Hotels, banks and exhibition halls want a greeter that meets visitors, answers questions on a screen, gestures as it speaks and leads people to a desk. We fit out reception halls and resell the machine in each client's colours, so lots are small. We need a wheeled humanoid reception guide robot with a head, lit eyes, two arms and a chest touch screen.

Our house style is a glossy white figure with a slim waist and a round foot. No seam may cross its front, and as little running gear as possible should show from ahead.

It works all day among untrained people on hard indoor floors. It finds its own way and must not run into people, glass or stairs. Drinks will be spilled on it. Staff must be able to stop it at once, wheel it away when it is stopped or dead, and change the battery while it stands.

The maker is a small metal and plastics workshop. It cannot laminate glass fibre, and there is no money for hardened moulds.

| Target | Value |
|---|---|
| Volume | 150 a year |
| Works cost | €5,500 at most |
| Height | 1,400 to 1,700 mm |
| Width x depth, arms down | 650 x 600 mm at most |
| Mass | 55 kg at most |
| Supply and running time | 24 V, 50 W average, 9 h |
| Travel speed | 0.8 m/s or more |
| Ramps | 6% |
| Push at shoulder height, any side, without falling | 80 N |
| Arm raised forward | 80° within 2.5 s, empty hand |
| Fingertip force that moves a raised arm aside | 20 N at most |
| Head turn | 40° each way |
| Screen | VESA 75 mount, picture 280 mm or more across the diagonal |
| Our charging station's contacts | 66 and 84 mm above the floor |

The designer's answer:

**What the hall asks of it**

- I budget 42 kg, or 412 N. A 6% ramp takes 25 N, and rolling at 2% takes another 8 N.
- At the foot of that ramp, wheels midway between the castors hang over a hollow: 182 x 228 / 410 x 0.06 = 6.1 mm.
- 80 N at the 1,155 mm shoulder line bends the frame above the base with about 80 N m.
- 50 W for 9 h is 450 Wh.

**Decisions**

1. **A round foot that turns on the spot.** Two drive wheels stand 426 mm apart, level with the base's centre. There is a castor in front, one behind, and a small one at each corner. Three omni-wheels on the same 213 mm radius would put the tipping line only 106 mm out, so 412 x 106 / 1,155 = 38 N would tip it. Without the castors at the front corners the nearest line, from front castor to tyre, would be 138 mm out and give 49 N. With them it runs from the front castor to a corner one, 174 mm out, which gives 412 x 174 / 1,155 = 62 N. For that I accept that they show under the ring's edge, 48 mm above the floor. This still falls short of 80 N, which could bring the robot down on a visitor. It must get a wider foot, low ballast or both: at 42 kg every tipping line has to lie 80 x 1,155 / 412 = 224 mm out, plus an allowance for the springs' lean (first trade-off), and what fits within 600 mm, the ring's soft edge included, and 55 kg is to be worked out. Neither this nor the changes to the arms (6) and the ring (last trade-off) are in the model that follows yet, and all three must be in before a robot goes to any hall.

2. **Tyres that stay down in a hollow.** Rigid axles would leave both tyres hanging at the ramp's foot. Each wheel therefore trails on its own cradle, pivoted 115 mm ahead of the axle.
   - The spring gives 59 N as fitted. Through the levers that is 59 x 151 / 115 = 77 N at the tyre, and the 2.4 kg wheel adds 24 N.
   - The tyre can drop 9 mm. It can rise 2.4 mm before two rubber buffers meet.
   - The tyre runs 56 mm outside its carrier's middle. Two bushes 47.5 mm apart take that moment, 77 x 56 / 47.5 = 91 N each when standing.

3. **Driving, holding and being wheeled away.** The ramp asks 33 x 0.07 / 2 = 1.2 N m a wheel. A bought hub motor gives 3 N m without a gearbox, and 816°/s on a 140 mm tyre is 1.0 m/s. Its spring-applied brake closes when power fails. A button beside the emergency stop opens both brakes from a small battery of its own while it is held.

4. **A frame that fits the waist.** The shell leaves only 140 x 138 mm inside the waist. A load-bearing shell would lose its strength whenever the back came off. One 38.1 mm square steel tube with 4 mm walls carries everything, with power cables mostly on one side and data on the other. Its stress under the 80 N push is about 20 MPa, or 60 beside a hole, against a yield of 235.

5. **A skin without a front seam.** Printing a body over 1.1 m tall means cross seams, and injection moulds are ruled out. I form 3 mm ABS in a front and a back half that meet at the sides. Both follow the same surface, so one form serves both. The front is bonded to ribs. The back is held by 16 screws with 12 mm washers and comes off for service.

6. **Arms that gesture and give way.** An arm of about 1 kg, with its centre half way along its 580 mm reach, needs 9.81 x 0.29 = 2.8 N m when level.
   - A worm gearmotor gives 3.5 N m at 48°/s and holds without a brake. A servo would need holding current whenever an arm is raised.
   - A coupling slips at 6 N m, so (6 + 2.8) / 0.58 = 15 N at the fingertips moves a level arm up or down. Nothing slips sideways, so a robot that turns can strike someone with a stiff arm. The arm needs a second slipping joint for that direction, outside its root, whose flat face turns 0.5 mm from the body and cannot tilt; this may widen the shoulders, and how far the arm gives inward before it meets the screen must be checked. An elbow bent 45° cuts the reach to 0.46 m, so the joint must slip below 20 x 0.46 = 9.2 N m, and lifting the arm takes up to 8.8 / 0.46 = 19 N.
   - Two bearings with 15 mm bores sit 27 mm apart. The outer one sees about 31 N from the arm's weight.
   - Powered elbows would add two drives and wiring through both shoulders. The cost aim rules them out, so the elbows are friction hinges posed by hand.

7. **A head that turns round its own cables.** A servo on the axis would block the cables. It stands 44 mm behind and drives a hollow spindle through equal gears, and the cables pass through the 18 mm bore. Spinning up about 1.6 kg at 0.1 m radius to 60°/s in 0.1 s takes 0.17 N m, against 0.6 N m rated. Pins stop the head at 45°.

8. **Seeing feet, glass and stairs.** A lidar on the chest would look over luggage. Mine hangs through the deck into a slot 29 mm high above the base ring.
   - Two sonars look ahead for glass, and three watch the lidar's blind sector behind.
   - Depth cameras behind the screen's lower edge and in the head cover the heights above.
   - Two range sensors watch the floor about 680 mm before the front castor. The brakes give 86 N, or 1.83 m/s² even at 47 kg, so a stop from 1 m/s takes 0.27 + 0.10 = 0.37 m. Braking lightens each trailing tyre to 77 + 24 - 43 x 70 / 115 = 75 N, so this asks a grip of 43 / 75 = 0.57; on wet or polished floors the stop must be measured and the speed set to suit.
   - Eight short-range drop sensors guard slow turns and reversing.

9. **Energy and spills.** A 24 V, 20 Ah battery holds 480 Wh. It lies low in the base and slides out backward. The skirt's service cover lies where spills run, so it is closed and sits on a foam gasket. Cooling air enters under the hem and leaves by the upper back cover.

**How the pieces are made**

- Formed ABS, routed and painted: body halves, ring halves, upper-arm shells and the long trim panel. These need open shapes with draft.
- Resin prints: head, forearms, screen housing, collar, skirt cover, charging panel and small trim.
- Nylon powder prints: neck, arm plugs, elbow balls and caps, armhole caps and upper back cover.
- Laser-cut steel, bent where needed: chassis plate, deck, brackets and trays. Threads are tapped straight into the sheet.
- Welded steel: column, foot, tabs and shoulder beam. Pins and tongues locate them, so a simple fixture will do.
- Turned aluminium: posts, bearing housings and neck spindle. The shoulder shafts are turned steel, the cradle shafts ground steel bar with milled flats.
- Milled aluminium: wheel carriers. The pivot blocks are sawn from bar, then drilled and reamed.
- Gears: hobbed, aluminium on the spindle and acetal on the servo.
- ABS ribs and brass charging strips cut from sheet, laser-cut and turned acrylic lenses, coiled wheel springs, and our own control and lamp boards.
- Bought: wheels, castors, motors, battery, sensors, computers, screen and bearings.

**Assembly and service**

1. Fit castors, cradles, posts and battery to the chassis plate.
2. Screw on the ring brackets and bond the ring halves to them.
3. Set the springs, lower the deck, and fit the lidar and base electronics.
4. Bolt on the column, then the screen bracket, shoulder drives and neck unit.
5. Fit the chest boards and cables, then head and arms.
6. Bolt on the ribs and bond the front shell to them, with the frame as its jig. Screw on the back.
7. Fit the screen and the service covers. Leads to removable parts have loops, so they can be unplugged in the hand.
8. For a battery change, undo four screws for the back of the ring and two for the gate.

**Check against the brief**

| Target | Verdict |
|---|---|
| Height; width x depth | Met as drawn: 1,550; 553 x 531 mm; to be checked again with the changes to foot, shoulders and ring |
| Mass | To be weighed: 42 kg budgeted, and adding up the pieces points nearer 47, before any ballast |
| Running time | Only with a new battery: 480 / 50 = 9.6 h; a 7% loss of capacity brings it under 9 h, so a larger pack must be found |
| Speed | Met: 1.0 m/s on the straight; slower past people |
| Ramp, 6% | Drive and droop suffice at the foot. Over the crest a tyre must rise 137 x 172 / 309 x 0.06 = 4.6 mm but can only rise 2.4, so the body rocks: the buffers must be made shorter, then the crest tested |
| Push, 80 N | Missed: at 42 kg at most 62 N toward the front or back and 76 N sideways, less what the lean takes |
| Arm | Met: 80° in 1.7 s, range 90° |
| Fingertip force | Up or down 15 N, up to 19 N with the elbow bent, coupling setting to be tested; missed sideways, where nothing slips |
| Head turn | Met: 45° |
| Screen | Met: VESA 75, 318 mm diagonal |
| Charging contacts | Met: 66 and 84 mm |
| Stairs, glass, people | To be tested |
| Spills | To be tested |
| Stop, wheeling away | Provided; to be tested |
| Battery change standing | Six screws, four of them driven from below with 48 mm under the ring; to be tried |
| Looks | No seam crosses the body's front, but the 29 mm lidar slot runs across above the foot: the buyer must be asked. Hairlines at the shoulders, three castors and the tyres show |
| Volume | Suits 150 a year: no hardened moulds; colours change with the paint |
| Cost | Not costed; served by the shared body form, unpowered elbows and bought hub motors; prices must be added up against €5,500 before release |

Other trade-offs:
- The soft wheel springs let the body begin to lean at an estimated 28 N from the side. The lean reaches 2.3° (2.4 / 59) before the buffers meet, or 4.5° (4.6 / 59) once they are shortened for the ramp's crest, and about 3° forward (9 / 174) before the tyres lift. It brings tipping nearer, so the push forces in (1) are upper limits.
- A sill higher than 2.4 mm under a tyre lifts the body.
- Curves must be taken slowly.
- The shoulders have no hard stops, so an arm that is forced can go right round.
- There is no bumper, so collision safety rests on the sensors. The base ring must get a soft contact edge that sets the brakes; how slowly the robot must pass people to stop within the edge's give is to be worked out. The edge adds depth, and must not hold the charging contacts off the station.

design.py (build123d, millimetres) builds the pieces and their assembly, and ends with product, the parts list, where each made piece names the folder of its shop programs. Its other words: bodies: what moves as one, the first standing still; joins: how the copies of a body hold; joints: a tree, each at 0 in the pose drawn; holds_by: the pair that keeps a setting, or hand, or load; stops: copies that meet at the end of a range; couples: gears, screws, belts and cables; rolls: how it runs on the floor; springs: their two ends; cables: drawn only; order: each copy with the way it comes from, and how far; show: about six seconds of the product at work; along: threaded on before the wire is fixed; yearly: how many are made in a year; spec: the ratings, loads, sizes and flows of such a product; drives: what moves each axis; tools: tool points with their payload. Part 1 of 4:

FILE: design.py
"""Wheeled humanoid reception robot: two hub wheels on sprung cradles, two swinging arms and a turning head. It faces -y; its left is +x."""

import math
from functools import cache

from build123d import *


# Stock and standards
THIN, LIGHT, SHEET, PLATE, THICK = 1.52, 1.9, 3.04, 4.76, 6.35  # sheet gauges
PITCH = {3: 0.5, 4: 0.7, 5: 0.8, 6: 1, 8: 1.25}  # ISO 261 coarse
CLEAR = {3: 3.4, 4: 4.5, 5: 5.5, 6: 6.6, 8: 9}  # ISO 273 medium
PRINT_PLAY = 0.8  # round screws and spigots that lie far apart in a printed piece
PILOT, RESIN_PILOT = 2.3, 2.5  # for a 2.9 tapping screw in nylon, and in resin
INSERT_HOLE = {4: 4.8, 5: 5.8}  # for heat-set inserts
LARGE_WASHER = {4: (4.3, 12, 1), 6: (6.4, 18, 1.6)}  # ISO 7093
LEAD_IN = 0.5
SHAFT_PLAY, BEARING_PRESS, PIN_PRESS = 0.02, 0.01, 0.03
SIDES = (1, -1)

# Body: rows of height, half width and half depth; at 540 and 803 the back rests on standoffs
BODY = ((118, 261, 261), (150, 260, 260), (192, 253, 253), (235, 235, 235), (277, 206, 206), (319, 168, 168),
        (361, 128, 127), (403, 100, 99), (445, 85, 83), (495, 75, 74), (540, 73, 72.1), (585, 76, 74),
        (635, 84, 79), (677, 96, 86), (719, 113, 97), (761, 131, 107), (803, 139, 112.1), (845, 129, 105),
        (866, 114, 95), (884, 98, 85), (902, 92, 81), (928, 96, 83), (970, 109, 90), (1012, 126, 98),
        (1054, 151, 104), (1081, 182, 106), (1098, 213, 107), (1126, 240, 106), (1152, 248, 103), (1176, 240, 97),
        (1194, 215, 90), (1206, 184, 84), (1219, 153, 77), (1237, 104, 66), (1254, 56, 56), (1261, 36, 52))
WALL = 3
DRAFT = 0.06  # lean of the shells at their side seam
HEM_Z, BODY_TOP = 139, 1254
ARMHOLE_X, ARM_GAP = 181, 0.5  # the shoulder's skin runs on across a hairline, at which the arm swings
SEAM_GAP, CAP_GAP, CAP_T, CAP_SINK = 0.3, 0.5, 4, 5  # between the halves of a shell; round the cap that closes an armhole, its wall and counterbores
THROAT, HIPS = BODY[10], BODY[16]
CHEST_WINDOW = ((54, 1089, 8), (54, 1211, 8))  # half outlines are corners: x, z, radius; behind the screen
BACK_HATCH, SKIRT_HATCH = ((52, 970, 20), (73, 1154, 20)), ((84, 250, 14), (72, 325, 14))
BACK_COVER, SKIRT_COVER = ((58, 962, 26), (82, 1162, 26)), ((94, 242, 20), (79, 333, 20))
LONG_INLAY = ((0, 206, 200), (56, 199, 250), (171, 199, 44), (106, 322, 200), (34, 415, 140), (18, 500, 400), (16, 610, 600), (33, 748, 180), (91, 849, 26))
CHEST_INLAY = ((31, 918, 40), (77, 1078, 4))
TRIANGLE = ((125, 227, 20), (0, 433, 20))
TOOLING_HOLES = [(50, 260), (-50, 260), (15, 370), (-15, 370)]  # of the long inlay, under the kick panel
KICK_PEGS = [(x, y, z) for (x, z), y in zip(TOOLING_HOLES[::3], (-204, -111))]  # tips of the pegs that locate the trim in the shell
CHEST_PEGS, PEG_D = [(0, -81, 950), (0, -99, 1060)], 4.2
TRIM, TAPE, COVER = 1, 0.1, 2.5  # thickness of a trim panel, its adhesive and a service cover
RIB_T, RIB_W, RIB_FOOT, RIB_TOP = 10, 24, 148, 1066
SHOULDER_RIB = (1220, 1252)  # heights between which a short rib follows the top of each shoulder
# The back shell is screwed along both seams to blocks on the ribs. Each kind: its screw's distance behind the seam, lean and crown of its face, heights
SEAM_BLOCKS = {"Skirt block": (50, 15, 150, (183, 326)), "Waist block": (21, 19, 50, (476, 640, 998)), "Hip block": (21, 16.5, 50, (760, 1229))}
BLOCK_DEPTH, BLOCK_PILOT = 18, 3.1
SKIRT_GASKET, SKIRT_SEAL_T, SKIRT_SEAL_FITTED = ((91, 244, 18), (77, 331, 18)), 2, 1.5  # foam round the skirt's hatch
SEAL_WASHER = (4.3, 9, 0.8)  # nylon, under the screws of its cover

# Base ring and lidar slot
RING_R, RING_Z, SLOT_Z, RING_DRAFT = 261, 48, 110, 3
ISLAND_R, ISLAND_TOP, ISLAND_NOSE, ISLAND_SWEEP, ISLAND_RIM = 249, 138, -96, 5, 12  # the slot's back wall
LIDAR_Y, LIDAR_LIFT, LIDAR_FLANGE, LIDAR_HOLE, LIDAR_PITCH = -128, 20, 8, 50, 46  # it hangs through the deck into the slot
DOCK_W, DOCK_H, DOCK_Y = 130, 44, 265  # notch for the charging panel
STRIP_ZS, STRIP_PITCH, SWITCH_X, SWITCH_Z = (66, 84), 44, 48, 75
BRACKET_R, BRACKET_W, BRACKET_ANGLES = 232, 22, (211, 237, 303, 329, 33, 57, 123, 147)  # four brackets on each half of the ring
SONAR_Z, SONAR_D, SONAR_L, SONAR_ANGLES = 122, 15.8, 18, (45, 90, 135)  # they watch the sector that the island hides from the lidar
FRONT_SONAR_X = 160  # two more look ahead from the slot's back wall, for glass that the lidar sees through
CLIFF_AT, CLIFF_HOLE, CLIFF_PITCH, CLIFF_H = (90, 208), 12, 26, 12  # drop sensors on both sides of each middle castor
TYRE_CLIFF_Y = 95  # and in the track of each tyre, before and behind it

# Running gear. Each drive wheel trails on a cradle of its own: a carrier clamped to a short shaft, which turns in a bushed block on either side.
# Each follows the floor under its own spring. Four small castors at the corners widen what the frame itself stands on.
TRACK, WHEEL_D, TYRE_W = 426, 140, 26  # diameter
AXLE_Z, AXLE_D, AXLE_FLATS, AXLE_END, BRAKE_D = WHEEL_D / 2, 14, 12, 141, 76
CASTOR_Y, CASTOR_H, CASTOR_D, CASTOR_TRAIL, CASTOR_PITCH = 205, 70, 50, 23, 48
CORNER_AT, CORNER_D, CORNER_STEM, CORNER_SHIM = 154, 38, 17, (8, 14, 0.5)  # the corner castors; a DIN 988 shim levels each
CHASSIS_R, CHASSIS_Z, DECK_R, DECK_UNDER = 245, 58.5, 249, 141  # the deck clears the skirt by 3 or more
CHASSIS_UNDER = CHASSIS_Z - PLATE
DECK_Z, POST_L, POST_D = DECK_UNDER + PLATE, DECK_UNDER - CHASSIS_Z, 15.875  # 5/8 inch bar
PIVOT_Y, PIVOT_D, DROOP = -115, 15.875, 4.5  # 9 down at the wheels, which the foot of a 5 degree ramp asks
CARRIER_X, CARRIER_W, CARRIER_H, CARRIER_R, CARRIER_ENDS = 157, 28, 20, 4, (PIVOT_Y - 22, 52)
CARRIER_SLOTS, SLOT_H, CLAMP_PITCH = ((0, AXLE_D + 0.2), (PIVOT_Y, PIVOT_D + 0.2)), AXLE_FLATS - 0.5, 28  # place and width
CARRIER_Z, CLAMP_Z = AXLE_Z + AXLE_FLATS / 2 - SLOT_H, AXLE_Z - AXLE_FLATS / 2 - PLATE
BUSH_D, BUSH_L, BUSH_FLANGE_D, BUSH_WALL, END_FLOAT = 18.256, 19.05, 23.8, 1.2, 0.2  # 5/8 x 23/32 x 3/4 inch
PIVOT_BLOCK, PIVOT_PITCH = (19.05, 50, 25.4), 34  # 3/4 x 1 inch bar
PIVOT_SPAN = CARRIER_W + 2 * (END_FLOAT + BUSH_WALL) + PIVOT_BLOCK[0]  # from block to block; the bushes' flanges locate the carrier both ways
PIVOT_L, PIVOT_FLATS_L = 70, CARRIER_W + 1
SPRING_Y, BUFFER_D, BUFFER_H, BUFFER_STUD = 36, 20, 25, 18  # a buffer on a washer in each end of a spring centres it; they meet at full bump
SPRING_D, SPRING_WIRE, SPRING_COILS, SPRING_FREE = 26, 2.5, 8, 72  # 3.8 N/mm, 59 N as fitted: 104 N on a tyre, 44 at full droop
SPRING_L = DECK_UNDER - CARRIER_Z - CARRIER_H
BUMP = math.degrees((SPRING_L - 2 * (BUFFER_H + LARGE_WASHER[6][2])) / (SPRING_Y + BUFFER_D / 2 - PIVOT_Y))  # 2.4 up at the wheels

# The battery slides out backward over the castor, once the back of the ring and the gate are off
BATTERY, BATTERY_Y, BATTERY_LIFT, BATTERY_SOCKET = (200, 208, 46), 30, 25, (-60, 32)
BATTERY_Z = CHASSIS_Z + BATTERY_LIFT + LIGHT
STRAP_PITCH, STRAP_W = (228, 140), 20
PAD_L, PAD_T, PAD_FITTED = 36, 3, 2  # foam between the battery and what holds it
GATE_Y, GATE_W, GATE_H, GATE_PITCH, GATE_DROP = BATTERY[1] / 2 + PAD_FITTED, 170, 22, 150, 13

# Column, beam and electrics
COLUMN, COLUMN_WALL, COLUMN_R, FOOT, FOOT_PITCH = 38.1, 4, 6, 120, 90
COLUMN_Z, BEAM_Z, BEAM_W, BEAM_END = DECK_Z + THICK, 1103, 90, 132
BEAM_H, UPRIGHT_W, GUSSET = 24, 64, (50, 60)
COLUMN_L = BEAM_Z - PLATE - COLUMN_Z
TAB_ZS, TAB_X, HEM_X, HEM_SCREW_Z, HEM_SCREW_Y = (290, 803, 1030), 68, 240, 163, 22
TONGUE_W, TONGUE_PITCH, TONGUE_HOLE = 4, 20, 5.2  # each tab plugs into two holes in the column
TRAY_Z, TRAY_PITCH, TIE_ZS = 1030, 88, (340, 620, 900)
BOARD, BOARD_PITCH, BOARD_T, BOARD_LIFT = (96, 70), (86, 60), 1.6, 8
LARGE_BOARD, LARGE_PITCH = (148, 104), (138, 94)
SHORT_STANDOFF, LONG_STANDOFF = 50, 90
DRIVER_AT, DRIVER_PITCH = (-106, -116), (140, 60)
CONVERTERS_AT, CONVERTER_PITCH = ((100, -160), (120, -100)), 66
NAVIGATOR_AT, NAVIGATOR_PITCH = (-100, 118), (70, 88)
CHASSIS_BOARD_AT, RELAYS_AT, FUSE_AT, FUSE_PITCH = (30, 118), ((128, 85), (162, 70)), (0, 190), 52
RELEASE_PACK_AT, RELEASE_PACK, RELEASE_PACK_PITCH = (0, 218), (86, 22, 54), 96
GROMMETS_AT, GROMMET_HOLE = ((124, 50), (-124, 50), (-114, 185), (114, 185)), 25
SKIRT_COVER_AT = ((55, 188), (-55, 188))
SPEAKER_X, SPEAKER_Y, SPEAKER_Z, SPEAKER_PITCH = 35, 80, 1066, 33
STOP_Y, STOP_Z = 110, 1122
RELEASE_AT, RELEASE_D, RELEASE_TRAVEL = (50, 105, 1122), 19, 2.5  # the button that opens the wheel brakes

# Shoulder drive: places are distances from the middle along its axis
SHOULDER_Z, ARM_RANGE = 1155, (-20, 90)
MOTOR_X, MOTOR_HOLES = 75, ((13, 15), (13, -15), (-35, 15), (-35, -15))
CLUTCH_X, SHAFT_X, MAGNET_X = 79, 106, 121
CLUTCH_D, CLUTCH_L, OLDHAM, OLDHAM_TONGUE = 30, 40, (14, 25), (7, 4)  # its Oldham disc takes up 2 of offset and 1 degree between motor and shaft
SHOULDER_BEARING = (15, 28, 7)  # 6902
SHOULDER_HOUSING = (50, 36, 30, 39)  # diameter, length, spigot, screw circle
LIP, LIP_STEP, SPIGOT_H, RELIEF = 2, 1, 2.5, 0.3  # the lips pass a spread DIN 471 ring and a press sleeve
PLATE_X, PLATE_D, CAP_PITCH = BEAM_END + SHOULDER_HOUSING[1], 80, 66
ARM_X = ARMHOLE_X + ARM_GAP
FLANGE_D, FLANGE_T, FLANGE_CIRCLE, COLLAR_D, FLAT_DEPTH, FLAT_L, KEY_HOLE = 50, 16, 38, 17.5, 1, 8, 6
SENSOR_HOLES = ((29, 5), (29, -5))

# Upper arm: rows of height, x of its outer line and half depth, from the elbow over the shoulder, whose ball swells from a crease that rises from the armpit
UPPER_ARM = ((975, 264, 40), (1025, 268, 41.5), (1070, 271, 42.5), (1100, 273, 43), (1118, 274.5, 43.5), (1134, 276, 47.5), (1150, 277, 50), (1174, 272, 52),
             (1191, 260, 52.5), (1202, 243, 52), (1206, 222, 51), (1206, 196, 51), (1210, 165, 60))
ROOT_FULLNESS = 0.3  # at its root it fills out to the armhole's outline
ARMPIT, ARMPIT_R = (178, 1075), 6  # middle and radius of the bend in its inner line
ARM_WALL, ARM_GLUE = 2.5, 0.15
# Forearm: rows of height, middle x, long and short radius
FOREARM = ((946, 221, 40, 40), (922, 220, 41, 41), (886, 217, 38, 38), (845, 214, 32, 32), (803, 211, 27, 27), (765, 208, 25, 25))
PALM = ((740, 206, 25, 23), (718, 202, 30, 21), (697, 200, 36, 16), (676, 198, 39, 13), (658, 197, 38, 11), (646, 196, 33, 6))
PALM_TURN = -48
FOREARM_LAY = 48  # the piece lies across the printer's diagonal
DIGITS = (((213, -18, 668), (210, -21, 586), 9, 7), ((202, -5, 668), (197, -9, 578), 9, 7), ((190, 8, 668), (186, 5, 588), 8.5, 6.5),
          ((179, 20, 672), (175, 19, 618), 7.5, 5.5), ((207, -11, 716), (190, -32, 655), 16, 8))  # root, tip and their radii: four fingers, thumb
ELBOW_X, ELBOW_D = 222, 79
ELBOW_LOW, ELBOW_TOP = FOREARM[0][0], 990
ELBOW_Z = (ELBOW_LOW + ELBOW_TOP) / 2
# The silver ball is a hinge that is posed by hand. Its two cheeks grip a tongue of the upper arm between friction washers: three disc springs
# press with 290 N, which holds 2.3 N m against the forearm's 0.9. The ends of the ball's slot are the stops, and leave 10 between the shells
ELBOW_RANGE, ELBOW_PLAY, KNUCKLE_D, KNUCKLE_T, CHEEK_T = 45, 0.5, 32, 14, 6
KNUCKLE_ROOT_W, KNUCKLE_ROOT_ANGLE, LINING_T, DISC_SPRING, ELBOW_CAP_D = 28, 8, 1, (6.2, 12.5, 0.5, 0.6), 22  # DIN 2093 B, with its fitted height
ELBOW_SPIGOT, ELBOW_DEPTH, ELBOW_SCREW_ZS, BALL_WALL = 50, 32, (937, 923), 2
BULKHEAD, PLUG_LIP, PLUG_RIM = 5, 1.5, 14  # the plugs that carry the upper arm's shells at shoulder and elbow

# Neck drive
NECK_RANGE, NECK_POSTS = 45, (64, 44)
NECK_PLATE_Z = BEAM_Z + POST_L + PLATE
NECK_BEARING = (25, 37, 7)  # 6805
NECK_HOUSING = (62, 38, 39, 50)
NECK_TOP = NECK_PLATE_Z + NECK_HOUSING[1]
MODULE, TEETH, GEAR_W, BACKLASH, GEAR_HUB_D, GEAR_HUB_H = 1, 44, 8, 0.1, 38, 9
SERVO_Y, SERVO_HOLES, SPLINE_D = MODULE * TEETH, ((-34.85, 5), (-34.85, -5), (14.65, 5), (14.65, -5)), 5.9
HORN_D, HORN_T, HORN_FACE, HORN_CIRCLE, GEAR_WEB = 20, 4.5, 16.5, 14, 4
GEAR_Z = NECK_PLATE_Z - 10  # top of the gears
SPINDLE_Z, SPINDLE_TOP, SPINDLE_BORE, SPINDLE_D, SPINDLE_FLANGE_T = GEAR_Z - GEAR_W - GEAR_HUB_H, 1264, 18, 28.5, 8
NECK_PIN_Z, PIN_HUB_D, DOWEL_D, DOWEL_DEPTH, SPINDLE_FLAT = NECK_TOP + 11, 36, 6, 16, 5
NECK_STOP_ANGLE = NECK_RANGE + math.degrees(math.asin(DOWEL_D / (NECK_HOUSING[3] / 2)))
COLUMN_PINS_AT = [2 * (s * (COLUMN / 2 - COLUMN_WALL - DOWEL_D / 2 - 0.15),) for s in SIDES]  # in two corners of the column's bore

# Head: rows as for the body; the lowest blend into the neck
HEAD = ((1285, 39.5, 39.5), (1293, 42, 43), (1301, 49, 51), (1313, 63, 66), (1346, 85, 88), (1380, 99, 101), (1420, 107, 107), (1450, 108, 108),
        (1480, 104, 104), (1496, 98, 98), (1513, 86, 86), (1530, 67, 67), (1545, 34, 34), (1550, 4, 4))
RESIN_WALL, NECK_D, NECK_FLOOR, COLLAR_R, COLLAR_TOP = 2.5, 76, 1268, 56, 1262
COLLAR_Z = BODY_TOP + 1.5  # the collar turns with the neck, clear of the body
NOSE_Z, NOSE_H = 1420, 6
EYE_AT, EYE_UP, EYE_OUT, EYE_D, EYE_DEPTH, PUPIL_D = (44, -88, 1493), 25, 23, 40, 8, 20
MOUTH_Z, MOUTH_W, MOUTH_H = 1375, 33, 11
PUPIL_T, WINDOW_T = 2, 1.5
EAR_AT, EAR_LEAN, EAR_D, EAR_H, EAR_LENS_D, EAR_LENS_T = (100, -8, 1430), 3, 88, 12, 74, 8
LAMP_D, LAMP_PITCH, EYE_LAMP_DEPTH, EAR_LAMP_DEPTH, EAR_HOLE = 56, 47, 22, 10, 40
WINDOW_Y, CAMERA_Y, CAMERA_PITCH = -92, -76, 50
HEAD_SCREWS_AT = ((68, 1340), (-68, 1340), (62, 1520), (-62, 1520))
BRACKET_Y, BRACKET_TOP, FACE_SCREWS_AT = -28, 1520, ((30, 1400), (-30, 1400), (30, 1440), (-30, 1440))
MICROPHONE_PITCH, MICROPHONE_CIRCLE, MICROPHONE_H, MICROPHONE_PORT, GASKET_T, GASKET_FITTED = 26, 54, 10, 2, 2, 1.4
EAR_PLAY, HEAD_SPIGOT_D, HEAD_SPIGOT_H = 0.5, 8, 2

# Screen
SCREEN_AT, SCREEN_TILT, GLASS, SCREEN_T, VESA = (0, -138, 1161), 12, (296, 188), 20, 75  # VESA MIS-D 75
DISPLAY_PITCH = (276, 166)  # the display's own posts
DISPLAY = (290, 180, 7)  # the frame round a lit area of 277 x 156
# Sensors behind the screen's lower edge; an aim is measured from straight down
DEPTH_CAMERA, DEPTH_AT, DEPTH_AIM, DEPTH_PITCH = (60, 18, 17), (-82, -26.2), 50, 44
FLOOR_SENSOR, FLOOR_AT, FLOOR_AIM, FLOOR_SPLAY, FLOOR_PITCH = (30, 14, 12), (104, -80, -24.5), 36, 8, 22
USB_SHELL, USB_GRIP, USB_L = (8.25, 2.4, 6.65), (12, 6.4, 13), 22  # USB-C plug
SHROUD, SHROUD_PORT, SHROUD_PORT_D = (124, 140), (-42, -33), 16

UP, DOWN, FRONT, BACK = (0, 0, 1), (0, 0, -1), (0, -1, 0), (0, 1, 0)
STANDING = (Align.CENTER, Align.CENTER, Align.MIN)
HANGING = (Align.CENTER, Align.CENTER, Align.MAX)
HALF_TURN = Rot(0, 0, 180)


def grid(across, along, middle=(0, 0)):
    return [(middle[0] + i * across / 2, middle[1] + j * along / 2) for i in SIDES[:2 if across else 1] for j in SIDES[:2 if along else 1]]


def polar(radius, angle):
    return radius * math.cos(math.radians(angle)), radius * math.sin(math.radians(angle))


def circle_of(diameter, first=45):
    return [polar(diameter / 2, first + 90 * k) for k in range(4)]


def facing(at, way, x_dir=None):
    """A place whose z points that way."""
    return Plane(at, x_dir=x_dir, z_dir=way).location


SCREEN = Pos(SCREEN_AT) * Rot(90 - SCREEN_TILT, 0, 0)
EYES = [Pos(s * EYE_AT[0], *EYE_AT[1:]) * Rot(0, 0, s * EYE_OUT) * Rot(90 - EYE_UP, 0, 0) for s in SIDES]
EARS = [Pos(s * EAR_AT[0], *EAR_AT[1:]) * Rot(0, s * (90 + EAR_LEAN), 0) for s in SIDES]
SHOULDERS = [facing((0, 0, SHOULDER_Z), (s, 0, 0), UP) for s in SIDES]
SHAFTS = [at * Rot(0, 0, -90 * s) for at, s in zip(SHOULDERS, SIDES)]  # flats to the back
CASTORS = [Pos(0, -s * CASTOR_Y, CASTOR_H) * Rot(0, 0, 90 * s) for s in SIDES]
CORNERS = [Pos(x, y, CHASSIS_UNDER - CORNER_SHIM[2]) * Rot(0, 0, -90) for x, y in grid(2 * CORNER_AT, 2 * CORNER_AT)]
ELBOWS = [facing((s * ELBOW_X, 0, ELBOW_Z), (1, 0, 0), UP) for s in SIDES]
HUBS = [facing((s * TRACK / 2, 0, AXLE_Z), (s, 0, 0), UP) for s in SIDES]
TRAYS = [facing((0, s * COLUMN / 2, TRAY_Z), (0, s, 0), (-s, 0, 0)) for s in SIDES]
LIDAR = Pos(0, LIDAR_Y, DECK_Z + LIDAR_LIFT + LIDAR_FLANGE) * Rot(180, 0, 0)
SERVO = Pos(0, SERVO_Y, NECK_PLATE_Z + 2.5) * Rot(180, 0, 0)
SPEAKERS = [facing((s * SPEAKER_X, SPEAKER_Y, SPEAKER_Z), BACK, (-1, 0, 0)) for s in SIDES]
STOP_BUTTON = facing((0, STOP_Y, STOP_Z), BACK, UP)
RELEASE_BUTTON = facing(RELEASE_AT, BACK, UP)
LAMPS = [*(at * Pos(0, 0, -EYE_LAMP_DEPTH - BOARD_T) for at in EYES), *(at * Pos(0, 0, -EAR_LAMP_DEPTH - BOARD_T) for at in EARS)]
CAMERA = facing((0, CAMERA_Y, MOUTH_Z - MOUTH_H / 2), FRONT, (1, 0, 0))
SONARS = [Rot(0, 0, a) * Pos(ISLAND_R - (SONAR_Z - SLOT_Z) * math.tan(math.radians(RING_DRAFT)), 0, SONAR_Z) * Rot(0, 90 - RING_DRAFT, 0) for a in SONAR_ANGLES]
FRONT_SONARS = [Pos(0, ISLAND_NOSE, SLOT_Z) * Rot(0, 0, s * ISLAND_SWEEP) * Rot(90 - RING_DRAFT, 0, 0) * Pos(s * FRONT_SONAR_X, SONAR_Z - SLOT_Z) for s in SIDES]
DEPTH = SCREEN * Pos(0, *DEPTH_AT) * Rot(SCREEN_TILT - DEPTH_AIM, 0, 0)
DEPTH_SOCKET = facing((-DEPTH_CAMERA[0] / 2, 0, -DEPTH_CAMERA[2] / 2), (1, 0, 0), BACK)
FLOOR_SENSORS = [SCREEN * Pos(s * FLOOR_AT[0], *FLOOR_AT[1:]) * Rot(SCREEN_TILT - FLOOR_AIM, 0, s * FLOOR_SPLAY) for s in SIDES]
CLIFFS = [*(Pos(x, y) for x, y in grid(2 * CLIFF_AT[0], 2 * CLIFF_AT[1])),
          *(Pos(x, y) * Rot(0, 0, -math.degrees(math.atan2(x, y))) for x, y in grid(TRACK, 2 * TYRE_CLIFF_Y))]
CHASSIS_BOARD = Pos(*CHASSIS_BOARD_AT, DECK_Z + BOARD_LIFT)
MOTION_BOARD, COMPUTER = (at * Pos(0, 0, SHEET + BOARD_LIFT) for at in TRAYS)

# Sockets on the maker's boards
CHASSIS_PORTS = {"battery": (-40, 45), "charger": (-22, 44), "strips": (-8, 44), "switch": (6, 44), "12 V": (20, 45), "dock": (34, 45), "release": (53, 45),
                 "release pack": (67, 30), "left brake": (67, 19), "right brake": (67, 9), "relays": (67, -12),
                 "navigator": (-52, -45), "wheels": (14, -45), "chest": (32, -45), "5 V": (52, -45),
                 **{f"cliff {k + 1}": (-68 + 10 * (k // 4), 10 * (k % 4) + 3) for k in range(8)},
                 **{f"sonar {k + 1}": (-68 + 10 * (k // 3), -9 - 11.5 * (k % 3)) for k in range(5)}, **{f"floor {k + 1}": (-34 + 15 * k, -45) for k in range(2)}}
MOTION_PORTS = {"power": (-28, -27), "base": (22, -28), "left motor": (-41, 12), "right motor": (41, 12),
                "left sensor": (-41, -10), "right sensor": (41, -10), "servo": (-24, 28), "lamps": (10, 28), "stop": (26, 28)}
LAMP_PORTS = {"in": (0, 6), "out": (0, -6)}

# Screw patterns
POSTS_AT = [*grid(264, 0, (0, -58)), *grid(340, 0, (0, 125))]
SPRINGS_AT = grid(2 * CARRIER_X, 0, (0, SPRING_Y))
CLAMPS_AT = [(s * CARRIER_X, y) for s in SIDES for y, _ in CARRIER_SLOTS]
PIVOTS_AT = grid(2 * CARRIER_X, 0, (0, PIVOT_Y))
PIVOT_FEET_AT = [p for at in PIVOTS_AT for p in grid(PIVOT_SPAN, PIVOT_PITCH, at)]
RING_SCREWS_AT = [polar(BRACKET_R, a) for a in BRACKET_ANGLES]
CLIFFS_AT = [tuple(at.position)[:2] for at in CLIFFS]
CLIFF_SCREWS_AT = [tuple((at * Pos(p)).position)[:2] for at in CLIFFS for p in grid(CLIFF_PITCH, 0)]
CASTOR_FEET = (114, 40)
CASTOR_FEET_AT = [p for s in SIDES for p in grid(*CASTOR_FEET, (0, -s * CASTOR_Y))]
LIDAR_FEET_AT = grid(LIDAR_PITCH, LIDAR_PITCH, (0, LIDAR_Y))
STRAP_SCREWS_AT = grid(*STRAP_PITCH, (0, BATTERY_Y))
UNIT_SCREWS_AT = [*grid(*DRIVER_PITCH, DRIVER_AT), *grid(*NAVIGATOR_PITCH, NAVIGATOR_AT), *grid(FUSE_PITCH, 0, FUSE_AT), *RELAYS_AT,
                  *grid(RELEASE_PACK_PITCH, 0, RELEASE_PACK_AT), *(p for at in CONVERTERS_AT for p in grid(CONVERTER_PITCH, 0, at))]
HEM_FEET_AT = grid(2 * HEM_X, 0, (0, HEM_SCREW_Y))
MOTOR_FOOT, MOTOR_FOOT_PITCH = 18, 48
MOTOR_FEET_AT = grid(2 * (MOTOR_X + MOTOR_FOOT), MOTOR_FOOT_PITCH)
SCREEN_FEET_AT = grid(20, 28, (0, -15))
NECK_STOPS_AT = [polar(NECK_HOUSING[3] / 2, s * NECK_STOP_ANGLE - 90) for s in SIDES]
SHAFT_L = ARM_X + FLANGE_T - LEAD_IN - SHAFT_X
SHAFT_FLATS = (7, ARM_X + FLANGE_T / 2 - SHAFT_X)
BACK_HOLES = [(CLEAR[5], (0, -depth, z), BACK, 2 * WALL) for z, _, depth in (THROAT, HIPS)]
KEY_HOLES = [(KEY_HOLE, (s * (ARM_X + FLANGE_T / 2), -57, SHOULDER_Z), BACK, 4 * WALL) for s in SIDES]  # the key's way to an arm's set screw
RIB_SCREWS_AT = [(HEM_X, HEM_SCREW_Z), *((TAB_X, z) for z in TAB_ZS)]
TONGUE_HOLES = [(TONGUE_HOLE, (x, (RIB_T + SHEET) / 2, z - COLUMN_Z), (-2 * x / COLUMN, 0, 0), COLUMN_WALL + 2)
                for tab in TAB_ZS for x, z in grid(COLUMN, TONGUE_PITCH, (0, tab))]
SONAR_HOLES, FRONT_SONAR_HOLES = ([(SONAR_D + 2 * TAPE, tuple((at * Pos(0, 0, 1)).position), tuple(-Plane(at).z_dir), 4 * WALL) for at in sonars]
                                  for sonars in (SONARS, FRONT_SONARS))


def from_above(d, places, z, depth):
    return [(d, (x, y, z), DOWN, depth) for x, y in places]


# Tapped holes of each piece: thread, mouth, direction and depth
TAPPED = {
    "Chassis plate": [hole for d, places in ((5, CASTOR_FEET_AT + PIVOT_FEET_AT), (4, STRAP_SCREWS_AT + RING_SCREWS_AT), (3, CLIFF_SCREWS_AT))
                      for hole in from_above(d, places, PLATE, PLATE)],
    "Wheel carrier": [*((5, (x, y, 0), UP, CARRIER_H) for slot, _ in CARRIER_SLOTS for x, y in grid(0, CLAMP_PITCH, (0, slot))), (6, (0, SPRING_Y, 0), UP, CARRIER_H)],
    "Post": [(6, (0, 0, 0), UP, 16), (6, (0, 0, POST_L), DOWN, 16)],
    "Battery tray": [(4, (x, GATE_Y, -GATE_DROP), FRONT, LIGHT) for x, _ in grid(GATE_PITCH, 0)],
    "Deck": [*from_above(5, grid(FOOT_PITCH, FOOT_PITCH), PLATE, PLATE), *from_above(3, grid(*LARGE_PITCH, CHASSIS_BOARD_AT) + LIDAR_FEET_AT, PLATE, PLATE),
             *from_above(4, [*UNIT_SCREWS_AT, *HEM_FEET_AT, *SKIRT_COVER_AT], PLATE, PLATE), *from_above(6, SPRINGS_AT, PLATE, PLATE)],
    "Column": [*((4, (0, s * COLUMN / 2, z - COLUMN_Z), (0, -s, 0), COLUMN_WALL) for s in SIDES for _, z in grid(0, TRAY_PITCH, (0, TRAY_Z))),
               *((4, (0, s * COLUMN / 2, row[0] - COLUMN_Z), (0, -s, 0), COLUMN_WALL) for s in SIDES for row in (THROAT, HIPS))],
    "Shoulder beam": [*from_above(5, MOTOR_FEET_AT + SCREEN_FEET_AT, 0, PLATE),
                      *((d, (s * BEAM_END, y, SHOULDER_Z - BEAM_Z + z), (-s, 0, 0), PLATE)
                        for s in SIDES for d, places in ((4, circle_of(SHOULDER_HOUSING[3])), (3, SENSOR_HOLES)) for z, y in places)],
    "Board tray": from_above(3, grid(*BOARD_PITCH), SHEET, SHEET),
    "Shoulder plate": from_above(4, grid(CAP_PITCH, 0), SHEET, SHEET),
    "Arm flange": [(5, (FLANGE_D / 2, 0, FLANGE_T / 2), (-1, 0, 0), 20)],
    "Screen bracket": [(4, tuple((SCREEN * Pos(x, y, -SCREEN_T)).position), tuple(-Plane(SCREEN).z_dir), PLATE) for x, y in grid(VESA, VESA)],
    "Neck plate": from_above(4, circle_of(NECK_HOUSING[3], 0) + [(x, SERVO_Y + y) for x, y in SERVO_HOLES], PLATE, PLATE),
    "Neck spindle": from_above(4, circle_of(FLANGE_CIRCLE), SPINDLE_TOP - SPINDLE_Z, SPINDLE_FLANGE_T),
    "Neck gear": [(4, (GEAR_HUB_D / 2, 0, GEAR_HUB_H / 2), (-1, 0, 0), 7)],
    "Head bracket": from_above(3, grid(0, MICROPHONE_PITCH), BRACKET_TOP - NECK_FLOOR, PLATE),
    "Arm gearmotor": from_above(4, MOTOR_HOLES, 0, 6),
    "Clutch hub": [(4, (15, 0, 6), (-1, 0, 0), 12)],
    "Clutch drum": [(4, (15, 0, SHAFT_X + SHAFT_FLATS[0] - CLUTCH_X), (-1, 0, 0), 10)],
    "Servo output": from_above(3, circle_of(HORN_CIRCLE), HORN_FACE, HORN_T),
    "Touch screen": [(3, (x, y, WALL - SCREEN_T), UP, 6) for x, y in grid(*DISPLAY_PITCH)],
    "Depth camera": from_above(3, grid(DEPTH_PITCH, 0), 0, 6),
    "Floor sensor": from_above(3, grid(FLOOR_PITCH, 0), 0, 6),
}


# Features

def peg(d, at, way, length, mode=Mode.ADD):
    with Locations(facing(at, way)):
        Cylinder(d / 2, length, align=STANDING, mode=mode)


def bore(d, at, way, depth):
    peg(d, at, way, depth, Mode.SUBTRACT)


def tap(piece):
    for hole in TAPPED[piece]:
        bore(*hole)


def outline(corners):
    """A symmetric outline from the corners of its right half."""
    both = [*corners, *((-x, z, r) for x, z, r in reversed(corners) if x)]
    with BuildSketch() as shape:
        Polygon(*[(x, z) for x, z, _ in both], align=None)
        for x, z, r in both:
            fillet(shape.vertices().sort_by_distance((x, z))[0], r)
    return shape.sketch


def folded(points, t):
    """The edge view of a bent strip, which lies left of the points; the inside radius is its thickness."""
    line = [Vector(p) for p in points]
    lefts = [Vector(0, 0, 1).cross(b - a).normalized() for a, b in zip(line, line[1:])]
    other = [p + (a + b) * (t / (1 + a.dot(b))) for p, a, b in zip(line, lefts[:1] + lefts, lefts + lefts[-1:])]
    with BuildSketch() as strip:
        Polygon(*line, *reversed(other), align=None)
        for p, q, a, b in zip(line[1:], other[1:], lefts, lefts[1:]):
            outside, inside = (p, q) if a.cross(b).Z > 0 else (q, p)
            fillet(strip.vertices().sort_by_distance(inside)[0], t)
            fillet(strip.vertices().sort_by_distance(outside)[0], 2 * t)
    return strip.sketch


def turned(profile):
    """Revolves corners of diameter and height about z."""
    with BuildSketch(Plane.XZ) as section:
        Polygon(*[(d / 2, z) for d, z in profile], align=None)
    revolve(section.sketch, Axis.Z)


def lathed(outside, inside=()):
    """A round piece from its outer and inner contours, both listed upward."""
    turned([*outside, *reversed(inside or [(0, outside[0][1]), (0, outside[-1][1])])])


def ease(low, high, value):
    t = min(max((value - low) / (high - low), 0), 1)
    return t * t * (3 - 2 * t)


def at_most(value, limit, soft):
    return limit - soft * math.log1p(math.exp((limit - value) / soft))


def body_point(row, turn):
    """A point of the body's front half: an ellipse with draft at the seam, drawn in toward the shoulders."""
    width, depth, z = row
    past, turn = max(-turn, turn - math.pi, 0), min(max(turn, 0), math.pi)
    rise = math.sin(turn) - past
    x = (width - DRAFT * depth * rise * abs(math.cos(turn))) * math.cos(turn)
    return Vector(x, -depth * rise * (1 - ease(0, 200, abs(x)) * ease(950, 1090, z) / 4), z)


def arm_point(row, turn):
    """A point of the upper arm's front half: sections like the body's, which fan out round the armpit."""
    x, depth, z = row
    pit = Vector(at_most(x, ARMPIT[0], 6), 0, at_most(z, ARMPIT[1], 15))
    out = Vector(x, 0, z) - pit
    width = (out.length - ARMPIT_R) / 2
    across, y, _ = body_point((width, depth, 0), turn)
    point = pit + out.normalized() * (ARMPIT_R + width + across)
    return point + (0, y * (1 + ROOT_FULLNESS * ease(ELBOW_X + ELBOW_D / 2, ARMPIT[0], x) * math.cos(turn) ** 2), 0)


def head_point(row, turn):
    """A point of the head: an ellipse, with the nose rising from its front."""
    width, depth, z = row
    x, rise = width * math.cos(turn), math.sin(turn)
    nose = NOSE_H * math.exp(-(x / 19) ** 2 - ((z - NOSE_Z) / 19) ** 2) * (rise > 0)
    return Vector(x, -depth * rise - nose, z)


@cache
def stations(rows, count):
    """Rows at even steps on a fair curve through the given ones, each with its slope."""
    curve = Edge.make_spline([Vector(width, depth, z) for z, width, depth in rows])
    return [(curve @ (k / count), curve % (k / count)) for k in range(count + 1)]


def under(point, row, slope, turn, inset):
    """The point that lies inset below the surface."""
    here = point(row, turn)
    inward = (point(row, turn + 0.001) - point(row, turn - 0.001)).cross(point(row + slope / 10, turn) - here).normalized()
    return here + inward * inset


def half_section(points):
    return Wire([Edge.make_spline(points, parameters=list(range(len(points)))), Edge.make_line(points[-1], points[0])])


def body_section(row, slope, inset):
    return [under(body_point, row, slope, j * math.pi / 20, inset) for j in range(-1, 22)]


@cache
def body_form(inset, low=0, high=2000):
    """The body's front half as a solid, inset below its surface; it runs a little past the seam."""
    rows = [s for s in stations(BODY, 90) if low <= s[0].Z <= high]
    wires = []
    for k, (row, slope) in enumerate(rows):
        points = body_section(row, slope, inset)
        if k in (0, len(rows) - 1):
            points = [Vector(p.X, p.Y, points[6].Z) for p in points]
        wires.append(half_section(points))
    return Solid.make_loft(wires)


@cache
def arm_form(inset):
    """The left upper arm's front half as a solid; it runs a little past the seam and both ends."""
    sections = [[under(arm_point, row, slope, j * math.pi / 20, inset) for j in range(-1, 22)] for row, slope in stations(UPPER_ARM, 32)]
    sections[0] = [Vector(p.X, p.Y, UPPER_ARM[0][0]) for p in sections[0]]
    sections[-1] = [Vector(UPPER_ARM[-1][1], p.Y, p.Z) for p in sections[-1]]
    return Solid.make_loft([half_section(points) for points in sections])


@cache
def head_form(inset):
    rows, wires = stations(HEAD, 36), []
    for k, (row, slope) in enumerate(rows):
        points = [under(head_point, row, slope, (j - 12) * math.pi / 24, inset) for j in range(48)]
        if k in (0, len(rows) - 1):
            points = [Vector(p.X, p.Y, points[0].Z) for p in points]
        wires.append(Wire([Edge.make_spline(points, periodic=True, parameters=list(range(len(points) + 1)))]))
    return Solid.make_loft(wires)


def form_behind(corners, inset):
    """The stretch of the body that a panel lies on."""
    return body_form(inset, corners[0][1] - 40, corners[-1][1] + 40)


def panel(corners, lift, thickness, pegs=()):
    """A panel of that outline that follows the body, lift above it, with pegs on its back."""
    with BuildPart() as room:
        add(form_behind(corners, -lift))
        for tip in pegs:
            bore(PEG_D, tip, FRONT, 20)
    with BuildPart() as skin:
        extrude(Plane.XZ * outline(corners), RING_R + 10, dir=FRONT)
        add(form_behind(corners, -lift - thickness), mode=Mode.INTERSECT)
        add(room.part, mode=Mode.SUBTRACT)
    return skin.part


# Body shells

def body_shell(*openings):
    with BuildPart() as shell:
        with BuildSketch(Plane.XZ.offset(SEAM_GAP / 2)):
            with Locations((0, HEM_Z)):
                Rectangle(2 * RING_R + 20, HIPS[0] - HEM_Z, align=(Align.CENTER, Align.MIN))
                Rectangle(2 * ARMHOLE_X, BODY_TOP - HEM_Z, align=(Align.CENTER, Align.MIN))
            for corners in openings:
                add(outline(corners), mode=Mode.SUBTRACT)
        extrude(amount=RING_R + 10)
        add(body_form(0), mode=Mode.INTERSECT)
        add(body_form(WALL), mode=Mode.SUBTRACT)
    return shell.part


def make_body_front():
    with BuildPart() as shell:
        add(body_shell(CHEST_WINDOW))
        for tip in KICK_PEGS + CHEST_PEGS:
            bore(CLEAR[4], tip, FRONT, 20)
    return shell.part


def seam_block_place(y, z, side):
    """A block's place under the back shell: its origin on the screw's axis, x outward, y to the back."""
    row, slope = min(stations(BODY, 90), key=lambda station: abs(station[0].Z - z))
    turn = y / row.Y
    turn *= y / -under(body_point, row, slope, turn, WALL).Y
    at = half_section(body_section(row, slope, WALL + TAPE)).intersect(Plane.XZ.offset(y)).vertices().sort_by(Axis.X)[-1]
    x, _, rise = under(body_point, row, slope, turn, 0) - under(body_point, row, slope, turn, WALL)
    out = Vector(side * x, 0, rise)
    return facing((side * at.X, y, at.Z), out.cross(Vector(BACK)), out)


BLOCKS_AT = {name: [seam_block_place(y, z, s) for s in SIDES for z in heights] for name, (y, *_, heights) in SEAM_BLOCKS.items()}
SEAM_SEATS = [at * facing(polar(WALL + 1.2 * TAPE, lean), polar(1, lean)) for name, (_, lean, *_) in SEAM_BLOCKS.items() for at in BLOCKS_AT[name]]
SEAM_HOLES = [(CLEAR[5], tuple(at.origin + at.z_dir), tuple(-at.z_dir), 2 * WALL + 1) for at in (Plane(HALF_TURN * seat) for seat in SEAM_SEATS)]


def make_body_back():
    with BuildPart() as holes:
        for d, (x, y, z), way, depth in BACK_HOLES:
            peg(d, (x, y - 1, z), way, depth)
        for hole in SEAM_HOLES:
            peg(*hole)
    with BuildPart() as shell:
        add(body_shell(BACK_HATCH, SKIRT_HATCH))
        add(holes.part, mode=Mode.SUBTRACT)
    return shell.part


def make_long_inlay():
    with BuildPart() as inlay:
        add(panel(LONG_INLAY, TAPE, TRIM))
        for x, z in TOOLING_HOLES:
            bore(CLEAR[4], (x, 0, z), FRONT, RING_R)
    return inlay.part


def make_chest_inlay():
    return panel(CHEST_INLAY, TAPE, TRIM, CHEST_PEGS)


def make_kick_panel():
    return panel(TRIANGLE, TRIM + 2 * TAPE, TRIM, KICK_PEGS)


def make_armhole_cap():
    """Fills the armhole flush with the shells' edges: the arm's root sweeps a closed, flat face at every angle."""
    seat, inward = PLATE_X + SHEET, (-1, 0, 0)
    with BuildPart() as cap:
        with Locations((ARMHOLE_X, 0, SHOULDER_Z)):
            Box(CAP_T, 100, 200, align=(Align.MAX, Align.MAX, Align.CENTER))
        add(body_form(WALL + CAP_GAP, 1020), mode=Mode.INTERSECT)
        mirror(about=Plane.XZ)
        peg(PLATE_D + 5, (ARMHOLE_X, 0, SHOULDER_Z), inward, ARMHOLE_X - PLATE_X - 1)
        bore(PLATE_D + 0.4, (seat, 0, SHOULDER_Z), inward, SHEET)
        bore(FLANGE_D + 2, (ARMHOLE_X, 0, SHOULDER_Z), inward, ARMHOLE_X - seat)
        for y, z in grid(0, CAP_PITCH, (0, SHOULDER_Z)):
            bore(CLEAR[4], (ARMHOLE_X, y, z), inward, ARMHOLE_X - seat)
            bore(8.5, (ARMHOLE_X, y, z), inward, CAP_SINK)
    return cap.part


def make_back_cover():
    seat = COLUMN / 2 + SHEET + SHORT_STANDOFF
    speakers, release = grid(2 * SPEAKER_X, 0, (0, SPEAKER_Z)), (HALF_TURN * RELEASE_BUTTON).position
    speaker_screws = [p for at in speakers for p in grid(SPEAKER_PITCH, SPEAKER_PITCH, at)]
    with BuildPart() as room:
        add(form_behind(BACK_COVER, -TAPE))
        for x, z in grid(0, TRAY_PITCH, (0, TRAY_Z)):
            bore(13, (x, -seat, z), FRONT, 50)
        for x, z in speaker_screws:
            bore(7, (x, -SPEAKER_Y, z), FRONT, 40)
        with BuildSketch(Plane.XZ.offset(SPEAKER_Y)), Locations(*speakers):
            Circle(20.5)
            Circle(18, mode=Mode.SUBTRACT)
        extrude(amount=40, mode=Mode.SUBTRACT)  # ducts from the cones to the slots
    with BuildPart() as cover:
        extrude(Plane.XZ * outline(BACK_COVER), RING_R, dir=FRONT)
        add(form_behind(BACK_COVER, -TAPE - COVER), mode=Mode.INTERSECT)
        peg(46, (0, -STOP_Y, STOP_Z), BACK, 10)  # flat for the stop button
        peg(32, release, BACK, 14)  # and for the brake release
        add(room.part, mode=Mode.SUBTRACT)
        bore(34, (0, WALL - STOP_Y, STOP_Z), BACK, 10)
        bore(27, release + (0, WALL, 0), BACK, 14)
        bore(RELEASE_D + 0.3, release, BACK, WALL)
        with BuildSketch(Plane.XZ):
            with Locations((0, STOP_Z)):
                Circle(22.3 / 2)  # IEC 60947-5-1 panel hole
            with Locations(*grid(0, TRAY_PITCH, (0, TRAY_Z))):
                Circle(CLEAR[4] / 2)
            with Locations(*speakers, *grid(40, 0, (0, TRAY_Z - 15))), GridLocations(0, 6, 1, 5):
                SlotOverall(34, 2.5)  # sound and cooling air
        extrude(amount=RING_R, mode=Mode.SUBTRACT)
        for x, z in grid(0, TRAY_PITCH, (0, TRAY_Z)):
            bore(9, (x, -seat - WALL, z), FRONT, 50)
        for x, z in speaker_screws:
            bore(PILOT, (x, -SPEAKER_Y, z), FRONT, 9.5)
    return cover.part

def make_skirt_cover():
    """It lies on a slope that spills run down, so it is closed and sealed. Air comes in between deck and hem, and leaves by the back cover."""
    seats = [(x, -y, DECK_Z + LONG_STANDOFF) for x, y in SKIRT_COVER_AT]
    with BuildPart() as room:
        add(form_behind(SKIRT_COVER, -SKIRT_SEAL_FITTED))
        for at in seats:
            bore(13, at, UP, 80)
    with BuildPart() as cover:
        extrude(Plane.XZ * outline(SKIRT_COVER), RING_R, dir=FRONT)
        for at in seats:
            peg(12, at, UP, 20)
        add(form_behind(SKIRT_COVER, -SKIRT_SEAL_FITTED - COVER), mode=Mode.INTERSECT)
        add(room.part, mode=Mode.SUBTRACT)
        for x, y, z in seats:
            bore(CLEAR[4], (x, y, z), UP, WALL)
            bore(9.5, (x, y, z + WALL), UP, 80)
    return cover.part


def make_skirt_gasket():
    with BuildPart() as gasket:
        add(panel(SKIRT_GASKET, TAPE / 2, SKIRT_SEAL_T))  # drawn at its free thickness
        extrude(Plane.XZ * outline(SKIRT_HATCH), RING_R, dir=FRONT, mode=Mode.SUBTRACT)
    return gasket.part


def make_seam_rib():
    """Bolted through to the frame and bonded into the front shell along its side seam; the back shell laps over its other half."""
    rows = [s for s in stations(BODY, 90) if s[0].Z < RIB_TOP + 25]
    edge, inner = ([under(body_point, row, slope, RIB_T / 2 / row.Y, inset) for row, slope in rows] for inset in (WALL + TAPE, WALL))
    with BuildPart() as rib:
        with BuildSketch() as shape:
            with BuildLine():
                outside = Spline(*[(p.X, p.Z) for p in edge])
                Polyline(outside @ 1, (0, edge[-1].Z), (0, edge[0].Z), outside @ 0)
            make_face()
            with BuildSketch(mode=Mode.SUBTRACT):
                Polygon((-1, 0), (inner[0].X - RIB_W, 0), *[(p.X - RIB_W, p.Z) for p in inner[2::3]], (ARMHOLE_X - RIB_W, RIB_TOP + 40), (-1, RIB_TOP + 40), align=None)
                with Locations(*[(TAB_X - 12, z) for z in TAB_ZS]):
                    Rectangle(RING_R, 30, align=(Align.MIN, Align.CENTER), mode=Mode.SUBTRACT)
            with Locations((0, RIB_FOOT)):
                Rectangle(RING_R, RIB_TOP - RIB_FOOT, align=Align.MIN, mode=Mode.INTERSECT)
        extrude(amount=RIB_T)
        with Locations(*RIB_SCREWS_AT):
            Hole(CLEAR[4] / 2)
    return rib.part


def make_shoulder_rib():
    rows = [s for s in stations(BODY, 90) if SHOULDER_RIB[0] < s[0].Z < SHOULDER_RIB[1]]
    edge, inner = ([under(body_point, row, slope, RIB_T / 2 / row.Y, inset) for row, slope in rows] for inset in (WALL + 1.5 * TAPE, RIB_W))
    with BuildPart() as rib:
        with BuildSketch():
            with BuildLine():
                outside = Spline(*[(p.X, p.Z) for p in edge])
                Polyline(outside @ 1, (inner[-1].X, inner[-1].Z), (inner[0].X, inner[0].Z), outside @ 0)
            make_face()
        extrude(amount=RIB_T)
    return rib.part


def seam_block(name):
    """Solvent-welded to the back of a rib; its crowned face meets the back shell at the screw."""
    y, lean, crown, _ = SEAM_BLOCKS[name]
    with BuildPart() as block:
        with BuildSketch():
            with Locations((-BLOCK_DEPTH, RIB_T / 2 - y)):
                Rectangle(2 * BLOCK_DEPTH, y + 2, align=Align.MIN)
            with Locations(polar(-crown, lean)), Locations(HALF_TURN):
                Circle(crown, mode=Mode.INTERSECT)
        extrude(amount=RIB_T / 2, both=True)
        bore(*block_pilot(name))
    return block.part


def block_pilot(name):
    return BLOCK_PILOT, (0, 0, 0), (*polar(-1, SEAM_BLOCKS[name][1]), 0), BLOCK_DEPTH + 4


def make_skirt_block():
    return seam_block("Skirt block")


def make_waist_block():
    return seam_block("Waist block")


def make_hip_block():
    return seam_block("Hip block")


# Base ring

def island(inset):
    """The raised part of the base that closes the lidar slot at the back and screens the wheels."""
    nose = ISLAND_NOSE + inset / math.cos(math.radians(ISLAND_SWEEP))
    side = nose + RING_R * math.tan(math.radians(ISLAND_SWEEP))
    with BuildSketch() as shape:
        Polygon((0, nose), (RING_R, side), (RING_R, RING_R), (-RING_R, RING_R), (-RING_R, side), align=None)
        with Locations(Rot(0, 0, -90)):
            Circle(ISLAND_R - inset, mode=Mode.INTERSECT)
        fillet(shape.vertices(), 20 - inset)
    return shape.sketch


def base_form(inset, low=RING_Z):
    lean = math.tan(math.radians(RING_DRAFT))
    floor = SLOT_Z - inset
    with BuildPart() as form:
        with Locations((0, 0, low)):
            Cone(RING_R - inset + (RING_Z - low) * lean, RING_R - inset - (floor - RING_Z) * lean, floor - low, align=STANDING)
        fillet(form.edges().sort_by(Axis.Z)[-1], 6 - inset)
        extrude(Plane.XY.offset(floor) * island(inset), ISLAND_TOP - SLOT_Z, taper=RING_DRAFT)
        fillet(form.faces().sort_by(Axis.Z)[-1].edges(), 6 - inset)
        step = form.faces().filter_by(Plane.XY).sort_by(Axis.Z)[1]
        fillet(step.inner_wires()[0].edges(), 1 + inset)
    return form.part


def ring_half(side):
    """The back (1) or front (-1) half. With its four screws out, the back draws off; the front drops clear of the lidar first."""
    with BuildPart() as ring:
        add(base_form(0))
        add(base_form(WALL, RING_Z - 1), mode=Mode.SUBTRACT)
        extrude(Plane.XY.offset(ISLAND_TOP) * island(ISLAND_RIM), -2 * WALL, mode=Mode.SUBTRACT)
        split(bisect_by=Plane((0, side * SEAM_GAP / 2, 0), z_dir=(0, side, 0)))  # in line with the body's seam
    return ring.part


def make_base_ring():
    with BuildPart() as ring:
        add(ring_half(-1))
        for hole in FRONT_SONAR_HOLES:
            bore(*hole)
    return ring.part


def make_base_ring_back():
    with BuildPart() as ring:
        add(ring_half(1))
        with Locations((0, RING_R, RING_Z)):
            Box(DOCK_W, 40, DOCK_H, align=STANDING, mode=Mode.SUBTRACT)
        for hole in SONAR_HOLES:
            bore(*hole)
    return ring.part


def ring_wall(inset):
    with BuildPart() as cone:
        with Locations((0, 0, RING_Z)):
            Cone(RING_R - inset, RING_R - inset - (SLOT_Z - RING_Z) * math.tan(math.radians(RING_DRAFT)), SLOT_Z - RING_Z, align=STANDING, rotation=(0, 0, 180))
    return cone.part


def make_ring_bracket():
    """Screwed under the chassis plate before the ring is bonded on: its back sets the ring's radius, its top the height."""
    lean, foot, top = math.tan(math.radians(RING_DRAFT)), CHASSIS_UNDER - LIGHT, SLOT_Z - WALL - TAPE
    back = [(math.sqrt((RING_R - WALL - TAPE / 2 - (z - RING_Z) * lean) ** 2 - (BRACKET_W / 2) ** 2), z) for z in (foot, top)]
    with BuildPart() as bracket:
        extrude(Plane.XZ * folded([(BRACKET_R - 8, foot), *back, (BRACKET_R + 8, top)], LIGHT), BRACKET_W / 2, both=True)
        bore(CLEAR[4], (BRACKET_R, 0, foot), UP, LIGHT)
    return bracket.part


def make_charging_panel():
    with BuildPart() as plate:
        with Locations((0, DOCK_Y - 15, RING_Z)):
            Box(DOCK_W + 24, 30, DOCK_H + 10, align=STANDING)
        fillet(plate.faces().sort_by(Axis.Y)[-1].edges().filter_by(Axis.Z), 8)
        add(ring_wall(-TAPE), mode=Mode.SUBTRACT)
        with Locations((0, DOCK_Y - WALL - 15, RING_Z + WALL)):
            Box(DOCK_W, 30, DOCK_H - WALL, align=STANDING, mode=Mode.SUBTRACT)
        for z in STRIP_ZS:
            for s in SIDES:
                bore(CLEAR[3], (s * STRIP_PITCH / 2, DOCK_Y, z), FRONT, WALL)
        for x, d in ((SWITCH_X, 20.2), (-SWITCH_X, 12.2), (0, 6.2)):  # main switch, charging socket, docking receiver
            bore(d, (x, DOCK_Y, SWITCH_Z), FRONT, WALL)
        bore(26, (SWITCH_X, DOCK_Y - 2, SWITCH_Z), FRONT, WALL)  # the switch snaps behind a 2 mm wall
    return plate.part


# Screen

def make_screen_housing():
    wide, high = GLASS
    pads = [(SCREEN.inverse() * at, size, pitch)
            for places, size, pitch in (([DEPTH], DEPTH_CAMERA, DEPTH_PITCH), (FLOOR_SENSORS, FLOOR_SENSOR, FLOOR_PITCH)) for at in places]
    with BuildPart() as housing:
        with BuildSketch():
            RectangleRounded(wide + 3.4, high + 3.4, 4)
        extrude(amount=-SCREEN_T)
        fillet(housing.faces().sort_by(Axis.Z)[0].edges(), 3)
        for at, size, _ in pads:  # wedges that aim the sensors
            with Locations(at):
                Box(*size, align=STANDING)
        with BuildSketch():
            RectangleRounded(wide + 0.6, high + 0.6, 2.6)
        extrude(amount=-2.4, mode=Mode.SUBTRACT)  # recess for the cover glass
        with BuildSketch():
            RectangleRounded(wide - 4, high - 4, 2)
        extrude(amount=WALL - SCREEN_T, mode=Mode.SUBTRACT)
        with BuildSketch(Plane.XY.offset(-SCREEN_T)):
            RectangleRounded(*SHROUD, 14)
            RectangleRounded(*(side - 2 * RESIN_WALL for side in SHROUD), 14 - RESIN_WALL, mode=Mode.SUBTRACT)
        extrude(amount=-45)  # shroud round the bracket
        add(SCREEN.inverse() * body_form(-1, 1020), mode=Mode.SUBTRACT)
        with Locations(*grid(VESA, VESA)):
            Hole(CLEAR[4] / 2)
        with Locations(*grid(*DISPLAY_PITCH)):
            Hole((3 + PRINT_PLAY) / 2)
        with Locations(*[at * Pos(x, y, WALL) for at, _, pitch in pads for x, y in grid(pitch, 0)]):
            Cylinder(CLEAR[3] / 2, WALL, align=HANGING, mode=Mode.SUBTRACT)
            Cylinder(3.5, 16, align=STANDING, mode=Mode.SUBTRACT)
        bore(SHROUD_PORT_D, (-SHROUD[0] / 2, *SHROUD_PORT), (1, 0, 0), SHROUD[0])  # passes the sensors' plugs
        Hole(GROMMET_HOLE / 2 + 4)
    return housing.part


# Arms

def limb(rows, inset=0):
    with BuildPart() as form:
        for z, x, long, short in rows:
            with BuildSketch(Plane((x, 0, z)).rotated((0, 0, PALM_TURN))):
                Ellipse(long - inset, short - inset)
        loft()
    return form.part


@cache
def make_left_upper_arm():
    """The front shell; front and back are bonded to each other over the root and the elbow spigot."""
    with BuildPart() as shell:
        with Locations((ARM_X + PLUG_LIP, -ARM_GLUE / 2, ELBOW_TOP + PLUG_LIP)):
            Box(120, 70, 240, align=(Align.MIN, Align.MAX, Align.MIN))
        add(arm_form(0), mode=Mode.INTERSECT)
        add(arm_form(ARM_WALL), mode=Mode.SUBTRACT)
    return shell.part


def make_right_upper_arm():
    return mirror(make_left_upper_arm(), Plane.YZ)


@cache
def make_right_upper_arm_back():
    with BuildPart() as shell:
        add(make_left_upper_arm())
        bore(*KEY_HOLES[0])
    return shell.part


def make_left_upper_arm_back():
    return mirror(make_right_upper_arm_back(), Plane.YZ)


def arm_plug(end):
    """A bulkhead in that plane, with a rim that the shells are bonded on and a lip that they stop against."""
    def slab(inset, low, high, across):
        with BuildPart() as stretch:
            with Locations(end.offset(low)):
                Box(across, across, high - low, align=STANDING)
            add(arm_form(inset), mode=Mode.INTERSECT)
        return stretch.part

    across = 2 * (SHOULDER_Z - ARMPIT[1] - ARMPIT_R)
    with BuildPart() as plug:
        add(slab(0, 0, PLUG_LIP - TAPE, across + ARMPIT_R))
        add(slab(ARM_WALL + TAPE, 1, PLUG_RIM, across))
        add(slab(ARM_WALL + WALL, BULKHEAD, PLUG_RIM + 1, across + 1), mode=Mode.SUBTRACT)
        split(bisect_by=Plane.XZ)
        mirror(about=Plane.XZ)
    return plug.part


def make_arm_root():
    seat, out = ARM_X + FLANGE_T, (1, 0, 0)
    with BuildPart() as root:
        add(arm_plug(Plane((ARM_X, 0, SHOULDER_Z), x_dir=UP, z_dir=out)))
        peg(FLANGE_D + 2 * WALL, (ARM_X, 0, SHOULDER_Z), out, FLANGE_T + WALL)
        for y, z in circle_of(FLANGE_CIRCLE):
            peg(12, (seat, y, SHOULDER_Z + z), out, 11)
            bore(INSERT_HOLE[5], (seat, y, SHOULDER_Z + z), out, 11)
        bore(FLANGE_D + 0.4, (ARM_X, 0, SHOULDER_Z), out, FLANGE_T)
        bore(22, (seat, 0, SHOULDER_Z), out, WALL)
        bore(KEY_HOLE, (ARM_X + FLANGE_T / 2, -60, SHOULDER_Z), BACK, 120)  # right through, so that it suits both sides
    return root.part
